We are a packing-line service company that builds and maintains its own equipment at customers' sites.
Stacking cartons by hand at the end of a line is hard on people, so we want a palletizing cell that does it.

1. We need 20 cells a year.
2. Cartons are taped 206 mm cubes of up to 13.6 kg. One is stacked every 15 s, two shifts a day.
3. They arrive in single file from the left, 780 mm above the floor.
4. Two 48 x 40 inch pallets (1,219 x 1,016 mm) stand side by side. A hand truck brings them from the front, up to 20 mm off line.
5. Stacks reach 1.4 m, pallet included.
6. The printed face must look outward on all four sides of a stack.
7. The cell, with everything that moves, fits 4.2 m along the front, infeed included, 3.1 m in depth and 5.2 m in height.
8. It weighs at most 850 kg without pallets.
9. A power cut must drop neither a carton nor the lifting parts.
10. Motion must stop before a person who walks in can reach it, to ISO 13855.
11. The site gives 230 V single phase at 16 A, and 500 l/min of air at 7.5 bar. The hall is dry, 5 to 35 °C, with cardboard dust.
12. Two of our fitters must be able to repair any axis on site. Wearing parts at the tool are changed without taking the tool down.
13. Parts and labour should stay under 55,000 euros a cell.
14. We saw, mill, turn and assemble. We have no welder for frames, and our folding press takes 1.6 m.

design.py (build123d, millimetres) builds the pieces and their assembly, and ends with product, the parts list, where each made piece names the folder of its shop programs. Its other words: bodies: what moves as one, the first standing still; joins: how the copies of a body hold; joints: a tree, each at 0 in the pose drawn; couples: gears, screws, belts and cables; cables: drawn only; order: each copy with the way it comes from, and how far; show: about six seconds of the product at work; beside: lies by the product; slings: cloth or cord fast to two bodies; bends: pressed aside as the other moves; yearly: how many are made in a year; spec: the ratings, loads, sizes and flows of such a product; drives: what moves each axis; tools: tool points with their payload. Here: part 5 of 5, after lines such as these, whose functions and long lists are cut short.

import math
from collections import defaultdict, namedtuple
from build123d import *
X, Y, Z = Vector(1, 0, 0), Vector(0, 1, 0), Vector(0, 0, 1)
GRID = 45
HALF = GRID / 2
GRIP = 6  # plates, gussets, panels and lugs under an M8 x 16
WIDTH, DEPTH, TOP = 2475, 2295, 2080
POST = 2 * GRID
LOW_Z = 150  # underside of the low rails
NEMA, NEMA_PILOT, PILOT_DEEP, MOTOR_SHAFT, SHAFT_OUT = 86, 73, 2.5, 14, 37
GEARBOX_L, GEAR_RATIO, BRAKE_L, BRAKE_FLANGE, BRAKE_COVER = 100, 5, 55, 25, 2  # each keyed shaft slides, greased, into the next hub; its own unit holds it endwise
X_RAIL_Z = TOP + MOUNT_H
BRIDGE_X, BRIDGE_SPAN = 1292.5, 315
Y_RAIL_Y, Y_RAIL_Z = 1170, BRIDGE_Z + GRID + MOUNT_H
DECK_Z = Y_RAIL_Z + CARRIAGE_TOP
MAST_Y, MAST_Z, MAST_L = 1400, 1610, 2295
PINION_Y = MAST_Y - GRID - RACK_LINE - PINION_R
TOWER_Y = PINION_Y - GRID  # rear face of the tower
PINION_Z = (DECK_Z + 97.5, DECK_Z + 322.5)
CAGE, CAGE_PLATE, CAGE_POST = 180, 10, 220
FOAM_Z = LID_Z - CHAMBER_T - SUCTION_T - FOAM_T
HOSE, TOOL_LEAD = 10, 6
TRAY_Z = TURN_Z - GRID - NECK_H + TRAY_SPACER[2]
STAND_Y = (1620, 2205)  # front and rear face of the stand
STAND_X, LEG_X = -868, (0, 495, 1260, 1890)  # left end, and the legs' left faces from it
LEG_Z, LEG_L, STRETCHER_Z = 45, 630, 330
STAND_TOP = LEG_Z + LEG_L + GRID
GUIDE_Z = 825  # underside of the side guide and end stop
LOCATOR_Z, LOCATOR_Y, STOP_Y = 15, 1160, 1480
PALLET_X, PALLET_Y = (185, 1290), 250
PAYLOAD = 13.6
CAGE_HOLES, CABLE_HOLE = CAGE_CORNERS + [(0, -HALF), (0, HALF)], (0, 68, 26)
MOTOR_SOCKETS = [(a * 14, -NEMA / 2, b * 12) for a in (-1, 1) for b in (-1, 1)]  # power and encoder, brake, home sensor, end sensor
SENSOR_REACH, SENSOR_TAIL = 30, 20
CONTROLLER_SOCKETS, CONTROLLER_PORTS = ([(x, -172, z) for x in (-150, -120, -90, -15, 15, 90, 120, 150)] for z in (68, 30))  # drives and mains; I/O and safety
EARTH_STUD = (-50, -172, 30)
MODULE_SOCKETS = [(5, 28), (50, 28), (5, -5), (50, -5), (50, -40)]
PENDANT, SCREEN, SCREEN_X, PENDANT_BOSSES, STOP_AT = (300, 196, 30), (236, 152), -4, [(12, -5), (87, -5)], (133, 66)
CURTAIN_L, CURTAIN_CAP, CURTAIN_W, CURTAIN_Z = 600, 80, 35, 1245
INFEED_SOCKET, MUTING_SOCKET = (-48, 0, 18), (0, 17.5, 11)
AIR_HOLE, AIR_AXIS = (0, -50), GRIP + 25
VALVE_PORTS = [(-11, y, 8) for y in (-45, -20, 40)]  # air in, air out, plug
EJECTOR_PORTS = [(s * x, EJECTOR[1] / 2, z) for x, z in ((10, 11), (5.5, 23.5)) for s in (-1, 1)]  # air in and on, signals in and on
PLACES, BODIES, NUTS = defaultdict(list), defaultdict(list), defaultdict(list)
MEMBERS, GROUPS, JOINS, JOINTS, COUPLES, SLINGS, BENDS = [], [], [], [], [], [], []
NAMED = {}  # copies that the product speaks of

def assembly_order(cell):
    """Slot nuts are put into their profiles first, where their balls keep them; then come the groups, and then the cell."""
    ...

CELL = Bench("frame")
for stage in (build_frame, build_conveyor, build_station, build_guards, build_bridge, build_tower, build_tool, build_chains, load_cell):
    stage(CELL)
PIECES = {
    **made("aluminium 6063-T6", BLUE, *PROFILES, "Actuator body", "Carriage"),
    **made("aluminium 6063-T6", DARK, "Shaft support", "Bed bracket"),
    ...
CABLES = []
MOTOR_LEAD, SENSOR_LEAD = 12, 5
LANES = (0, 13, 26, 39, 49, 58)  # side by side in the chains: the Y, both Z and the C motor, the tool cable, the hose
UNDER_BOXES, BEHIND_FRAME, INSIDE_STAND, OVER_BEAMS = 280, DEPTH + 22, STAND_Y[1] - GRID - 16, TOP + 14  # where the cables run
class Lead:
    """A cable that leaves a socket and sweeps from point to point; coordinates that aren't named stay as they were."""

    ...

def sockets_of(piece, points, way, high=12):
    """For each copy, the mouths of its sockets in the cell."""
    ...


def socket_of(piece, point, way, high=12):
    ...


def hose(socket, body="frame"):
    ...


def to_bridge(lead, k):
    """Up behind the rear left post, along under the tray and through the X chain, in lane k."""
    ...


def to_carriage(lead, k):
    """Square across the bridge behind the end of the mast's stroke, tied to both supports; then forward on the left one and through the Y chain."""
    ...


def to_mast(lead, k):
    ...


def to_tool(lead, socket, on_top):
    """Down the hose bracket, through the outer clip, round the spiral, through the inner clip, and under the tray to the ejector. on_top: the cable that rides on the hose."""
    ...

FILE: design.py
def wire_cell():
    drives, ports = (sockets_of("Controller", row, -Y) for row in (CONTROLLER_SOCKETS, CONTROLLER_PORTS))
    x_front, x_rear, y_motor, *z_motors = sockets_of("Large motor sockets", MOTOR_SOCKETS, -Y)
    conveyor, c_motor = sockets_of("Medium motor sockets", MOTOR_SOCKETS, -Y)
    first, second = sockets_of("Safety module face", [(*p, 45) for p in MODULE_SOCKETS], Z, 8)
    air_in, air_out = socket_of("Air service unit", (-39, 0, AIR_AXIS), -X, 0), socket_of("Air service unit", (68, 0, AIR_AXIS), X)
    valve, (left, right) = sockets_of("Dump valve", VALVE_PORTS, -X)[0], sockets_of("Ejector", EJECTOR_PORTS, Y, 6)
    ends, eyes = socket_of("Proximity sensor", (0, 0, SENSOR_TAIL), Z, 0), socket_of("Photo sensor", (37, 0, 12), X)
    *x_brakes, y_brake, lower_brake, upper_brake = socket_of("Brake", (0, NEMA / 2, -BRAKE_L / 2), Y)

    # Mains, the bus between the controllers
    for sockets in drives:
        Lead(9, sockets[7]).via(Y, y=DEPTH + 140, z=30)
    for stud, terminal in zip(socket_of("Controller", EARTH_STUD, -Y), socket_of("Earth terminal", (0, -24, GRIP), -Y, 0)):
        Lead(SENSOR_LEAD, stud, finish="#7fa828 plastic").via((terminal.at - stud.at).project_to_plane(Plane.XY), x=terminal.at.X + (45 if terminal.at.X < stud.at.X else -45), y=terminal.at.Y + 12, z=min(terminal.at.Z - 40, UNDER_BOXES + 10)).into(terminal)
    Lead(SENSOR_LEAD, ports[0][0]).into(ports[1][7])
    Lead(MOTOR_LEAD, conveyor[0]).via(X, x=STAND_X - 25, z=705).via(Y, x=drives[0][4].at.X, y=1950, z=500).via(Y, y=INSIDE_STAND, z=UNDER_BOXES).into(drives[0][4])
    for k, (eye, port) in enumerate(zip(eyes, [ports[0][1], *ports[1][4::-1]])):
        lead = Lead(SENSOR_LEAD, eye)
        if eye.way.X > 0.5:  # on the side guide
            lead.via(-Z, x=eye.at.X + 45, y=INSIDE_STAND + 34, z=GUIDE_Z + 32).via(-Z, y=INSIDE_STAND + 10, z=STAND_TOP)
        elif k:
            lead.via(Y, y=eye.at.Y + 18, z=eye.at.Z - 16).via(Y, y=INSIDE_STAND - 400)
        else:
            lead.via(Y - X, x=eye.at.X - 40, y=eye.at.Y + 120, z=STAND_TOP - 80)
        lead.via(-X if k != 1 else -Z, x=port.at.X + 80, y=INSIDE_STAND - 7 * k, z=470 - 7 * k).via(Y, x=port.at.X, y=STAND_Y[1] - 20, z=UNDER_BOXES).into(port)

    # Air
    lead = hose(air_in[0]).via(Y, x=air_in[0].at.X - 45, y=STAND_Y[0] + 15).via(Y, x=STAND_X + HALF, y=STAND_Y[0] + 200, z=STRETCHER_Z + GRID + HOSE)
    lead.via(-Z, x=STAND_X + 200, y=INSIDE_STAND - 60, z=UNDER_BOXES).via(Y, y=DEPTH + 140, z=30)
    hose(air_out[0]).via(Y, x=air_out[0].at.X + 45, y=STAND_Y[0] + 30).into(valve[0])
    hose(valve[1]).via(X, x=valve[1].at.X + 60, y=air_in[1].at.Y + 80).via(X, x=air_in[1].at.X, z=air_in[1].at.Z + 25).via(-Y, x=air_in[1].at.X + 40, y=air_in[1].at.Y + 40, z=air_in[1].at.Z + 12).into(air_in[1])
    Lead(SENSOR_LEAD, valve[2]).via(Y, x=ports[0][2].at.X, y=INSIDE_STAND, z=UNDER_BOXES).into(ports[0][2])

    # Stop circuit
    def to_module(lead, socket, k):
        lead.via(Z, x=socket.at.X + 14 * (k - 1), y=socket.at.Y - 25, z=socket.at.Z - 30).into(socket)

    below, front = STAND_TOP - 110, STAND_Y[0] - 14
    to_module(Lead(SENSOR_LEAD, ports[0][4]).via(-Y, y=INSIDE_STAND, z=UNDER_BOXES - 20).via(-Y, y=front - 30, z=below), first[0], 0)
    Lead(SENSOR_LEAD, ports[0][5]).via(X, x=ports[0][5].at.X + POST, z=UNDER_BOXES - 60).via(X, x=ports[1][6].at.X - POST).into(ports[1][6])
    to_module(Lead(SENSOR_LEAD, second[2]).via(-Z, y=second[2].at.Y - 25, z=below + 50), first[2], 1)
    near, far = (socket_of("Light curtain", (40, s * (CURTAIN_L / 2 + CURTAIN_CAP), 20), Y * s, 0)[s > 0] for s in (-1, 1))
    to_module(Lead(SENSOR_LEAD, near).via(-Z, y=front, z=STAND_TOP + 20).via(-X, x=-120, z=below), second[4], 1)
    to_module(Lead(SENSOR_LEAD, far).via(-Z, y=INSIDE_STAND + 10, z=STAND_TOP + 20).via(-Y, y=INSIDE_STAND - 80, z=below).via(-X, x=-150, y=front - 10, z=below - 10), second[3], 2)
    for k, sensor in enumerate(socket_of("Infeed muting sensor", INFEED_SOCKET, -X)):
        lead = Lead(SENSOR_LEAD, sensor).via(-Z, x=sensor.at.X + 22 * sensor.way.X, y=sensor.at.Y + 16, z=sensor.at.Z - 25).via(-Z, y=INSIDE_STAND + 10, z=STAND_TOP).via(-Y, y=INSIDE_STAND - 80, z=below + 10)
        to_module(lead.via(-Y, x=-100 + 10 * k, y=STAND_Y[0] + 150).via(-X, x=-200, y=front - 20 - 7 * k, z=below + 10), second[k], k)
    lead = Lead(SENSOR_LEAD, socket_of("Safety scanner", (0, 60, 68), Y)[0]).via(Y, x=POST + 25, y=-20, z=480)  # round the post, then over the muting sensors' leads
    lead.via(Y, x=POST + 15, y=PALLET_Y + 2 * POST, z=LOW_Z + 34).via(Y, y=STOP_Y).via(-X, x=POST - 10, y=STAND_Y[0] + 70, z=LOW_Z + POST + 24)
    lead.via(Z, x=STAND_X + LEG_X[1] + POST + 60, y=front - 14, z=STRETCHER_Z + GRID).via(-X, x=STAND_X + LEG_X[1], z=below - 40)
    to_module(lead, first[1], 0)
    for k, sensor in enumerate(socket_of("Muting sensor", MUTING_SOCKET, Y)):  # along the left sills
        lead = Lead(SENSOR_LEAD, sensor).via(Y, y=sensor.at.Y + 30, z=LOW_Z + 45 + 20 * k).via(Y, y=PALLET_Y).via(Y, x=POST + 15, y=PALLET_Y + 2 * POST, z=LOW_Z + 20 + 7 * k).via(Y, y=STOP_Y)
        lead.via(-X, x=POST - 10, y=STAND_Y[0] + 70, z=LOW_Z + POST + 10 + 7 * k).via(Z, x=STAND_X + LEG_X[1] + POST + 60, y=front - 7 * k, z=STRETCHER_Z + GRID).via(-X, x=STAND_X + LEG_X[1], z=below - 40)
        to_module(lead, first[3 + k], 2 - k)
    lead = Lead(6, socket_of("Pendant", (-30, -PENDANT[1] / 2, PENDANT[2] / 2), -Y)[0]).via(Z, x=-20, y=60).via(Z, z=TOP - 20).via(Y, x=25, y=150, z=OVER_BEAMS).via(Y, y=DEPTH - 10)
    lead.via(-Z, y=BEHIND_FRAME, z=TOP - 20).via(-Z, z=STRETCHER_Z).into(ports[0][3])

    # X motors, with their sensors and brakes
    for k, ((power, release, home, end), near, far, brake_socket) in enumerate(zip((x_front, x_rear), ends[0:4:2], ends[1:4:2], x_brakes)):
        lead = Lead(MOTOR_LEAD, drives[0][k]).via(Z, x=75 + LANES[k], y=BEHIND_FRAME, z=420).via(Z, z=TOP - 20).via(-Y, y=DEPTH - 25, z=OVER_BEAMS + 10).via(-Y, y=power.at.Y + 150, z=OVER_BEAMS)
        lead.via(-X, x=power.at.X, y=power.at.Y + 60, z=OVER_BEAMS).via(Vector(0, -60, power.at.Z - OVER_BEAMS), x=power.at.X - 50, y=power.at.Y + 30, z=(OVER_BEAMS + power.at.Z) / 2).into(power)
        Lead(SENSOR_LEAD, near).via(-X, x=30, y=near.at.Y + 45 * near.way.Y, z=OVER_BEAMS + 16).via(Z, x=home.at.X - 30, y=home.at.Y, z=home.at.Z - 25).into(home)
        Lead(SENSOR_LEAD, far).via(-X, x=far.at.X - 40, y=far.at.Y + 22 * far.way.Y, z=X_RAIL_Z + HALF).via(-X, x=200).via(-X, x=30, y=end.at.Y, z=OVER_BEAMS + 20).via(Z, x=end.at.X - 35, z=end.at.Z - 25).into(end)
        lead = Lead(SENSOR_LEAD, brake_socket).via(-X, x=brake_socket.at.X - 25, z=OVER_BEAMS).via(-X, x=WIDTH - 3 * GRID, y=far.at.Y - 10 * far.way.Y).via(-X, x=WIDTH - 8 * GRID, z=X_RAIL_Z + 10).via(-X, x=200)
        lead.via(-X, x=30, y=release.at.Y, z=OVER_BEAMS + 13).via(Z, x=release.at.X - 42, z=release.at.Z - 25).into(release)

    # Y and Z motors, with their sensors and brakes
    power, release, home, end = y_motor
    to_bridge(Lead(MOTOR_LEAD, drives[0][2]), 0).via(Z - Y, x=power.at.X + 110, y=power.at.Y - 35, z=power.at.Z - 35).via(-X, x=power.at.X + 55, y=power.at.Y - 60, z=power.at.Z).into(power)
    Lead(SENSOR_LEAD, y_brake, "bridge").via(X - Y, x=y_brake.at.X + 40, y=y_brake.at.Y - 40, z=y_brake.at.Z + 20).via(X, x=release.at.X - 30, y=release.at.Y - 35, z=release.at.Z).into(release)
    Lead(SENSOR_LEAD, ends[5], "bridge").into(home)
    Lead(SENSOR_LEAD, ends[4], "bridge").via(Y, x=ends[4].at.X + 22, y=ends[4].at.Y + 40, z=Y_RAIL_Z + HALF).via(Y, y=DEPTH - 200).into(end)
    between = sum(PINION_Z) / 2
    for k, ((power, release, home, _), brake_socket, limit) in enumerate(zip(z_motors, (lower_brake, upper_brake), socket_of("Short proximity sensor", (0, 0, SENSOR_TAIL), Z, 0))):
        s = 2 * k - 1
        lead = to_carriage(Lead(MOTOR_LEAD, drives[1][k + 1]), k + 1).via(X, x=BRIDGE_X - 220, y=MAST_Y + 200 - LANES[k + 1], z=DECK_Z + 60).via(X, x=BRIDGE_X + 220)
        lead.via(-Y, x=power.at.X, y=power.at.Y, z=between + 10 * s).into(power)
        Lead(SENSOR_LEAD, brake_socket, "carriage").via(X, x=brake_socket.at.X + 20, y=brake_socket.at.Y + 50, z=between + 20 + 25 * k).via(-Y, x=release.at.X, y=release.at.Y, z=between + 25 * s).into(release)
        lead = Lead(SENSOR_LEAD, limit, "carriage")
        if k:
            lead.via(X, x=BRIDGE_X + POST, y=TOWER_Y + 12, z=PINION_Z[1] + GRID + 2)
        else:  # between the deck and the Y rail
            lead.via(X, x=BRIDGE_X + 20, y=TOWER_Y + 10).via(X, x=BRIDGE_X + 80, y=PINION_Y, z=DECK_Z - 5).via(X, x=BRIDGE_X + 215).via(X + Z, x=BRIDGE_X + 290, y=home.at.Y, z=DECK_Z + 25)
        lead.via(X - Y, x=home.at.X - 70, y=home.at.Y, z=home.at.Z + 36 * s).via(X - Z * s, x=home.at.X - 20, y=home.at.Y - 28, z=home.at.Z + 14 * s).into(home)

    # Mast and tool
    front, top = MAST_Y - POST - 20, MAST_Z + 25
    to_mast(Lead(MOTOR_LEAD, drives[1][3]), 3).via(-Z, x=BRIDGE_X + 20, z=top + 70).via(-Y, x=BRIDGE_X + 70, y=MAST_Y, z=top).via(-Z, x=c_motor[0].at.X + 10, y=front, z=MAST_Z).into(c_motor[0])
    lead = Lead(SENSOR_LEAD, ends[6], "mast").via(-Y, x=BRIDGE_X + CAGE / 2 + SENSOR_LEAD, y=MAST_Y - CAGE / 2, z=c_motor[2].at.Z - 20)  # tied to the cage's post, which rises between the bridge's supports
    lead.via(-X, x=BRIDGE_X + CAGE / 2 - 15, y=front).into(c_motor[2])
    air = hose(air_out[1]).via(-X, x=500, y=INSIDE_STAND - 60, z=400).via(Y, x=-12, y=STAND_Y[1] - 20).via(Y, y=DEPTH + 10, z=360)
    for k, (lead, socket) in enumerate(((Lead(TOOL_LEAD, ports[1][5]), right[3]), (air, right[1]))):
        to_mast(lead, 4 + k).via(-Z, x=BRIDGE_X + 6 - 10 * k, y=MAST_Y + CABLE_HOLE[1], z=MAST_Z + 10).via(-Z, z=MAST_Z - 2 * CAGE_PLATE)
        to_tool(lead, socket, on_top=lead is not air)
    hose(right[0], "tool").into(left[1])
    Lead(SENSOR_LEAD, right[2], "tool").via(-X, x=BRIDGE_X, y=right[2].at.Y + 30).into(left[3])
    switch = socket_of("Vacuum switch", (-34, 16, 26), Y, 0)[0]
    port, bend, lean = left[2].at, 16, Vector(-0.8, 0, 0.6)  # this lead keeps under the tray and the sweep of the hose bracket
    lead = Lead(SENSOR_LEAD, left[2], "tool").via(lean, x=port.X + bend * lean.X, y=port.Y + bend, z=port.Z + bend * lean.Z).via(-Y, x=port.X + 2 * bend * lean.X, y=port.Y, z=port.Z + 2 * bend * lean.Z)
    lead.via(-Y, y=switch.at.Y + bend, z=TRAY_Z - 3).via(X, x=switch.at.X - bend, y=switch.at.Y, z=switch.at.Z + bend).into(switch)


wire_cell()

product = {
    "name": "Palletizing gantry robot cell",
    "yearly": 20,
    "pieces": PIECES,
    "bodies": dict(BODIES),
    "joins": JOINS,
    "joints": JOINTS,
    "couples": COUPLES,
    "slings": SLINGS,
    "bends": BENDS,
    "drives": [
        # A step-servo loses torque with speed. A belt rail gives 200 N up to 500 mm/s and 110 N at 1,000; a geared pinion its limit of 1,000 N up to 170 mm/s and 500 N at 350.
        {"joint": "x", "by": NAMED["x front motor"][:2], "rated": 220, "peak": 400, "speed": 1000, "brake": True},  # the sum of both rails' motors, in step, each rail with its brake; one is named
        {"joint": "y", "by": NAMED["y motor"][:2], "rated": 110, "peak": 200, "speed": 1000, "brake": True},
        {"joint": "z", "by": NAMED["z lower motor"][:2], "rated": 1000, "peak": 2000, "speed": 350, "brake": True},  # the sum of both drives, each with its brake; one is named
        {"joint": "c", "by": NAMED["c motor"][:2], "rated": 20, "peak": 22, "speed": 180},
        {"joint": "head roller", "by": NAMED["conveyor motor"][:2], "rated": 6.8, "peak": 8.5, "speed": 820},
    ],
    "tools": [{"on": "Foam pad-1", "at": [BRIDGE_X, MAST_Y, FOAM_Z], "payload_kg": PAYLOAD}],
    "beside": NAMED["pallets"],
    "cables": CABLES,
    "order": assembly_order(CELL),
    "show": [
        {"move": {"x": -524, "y": 503, "c": 90, "head roller": 720}, "seconds": 1.5},
        {"move": {"z": -121}, "seconds": 0.5},
        {"move": {"z": 0}, "seconds": 0.5},
        {"move": {"x": 251, "y": -79, "c": -90}, "seconds": 1.8},
        {"move": {"z": -572}, "seconds": 1.8},
        {"move": {"x": 0, "y": 0, "z": 0, "c": 0}, "seconds": 1.8},
    ],
    "spec": {"grams": 700000},
}
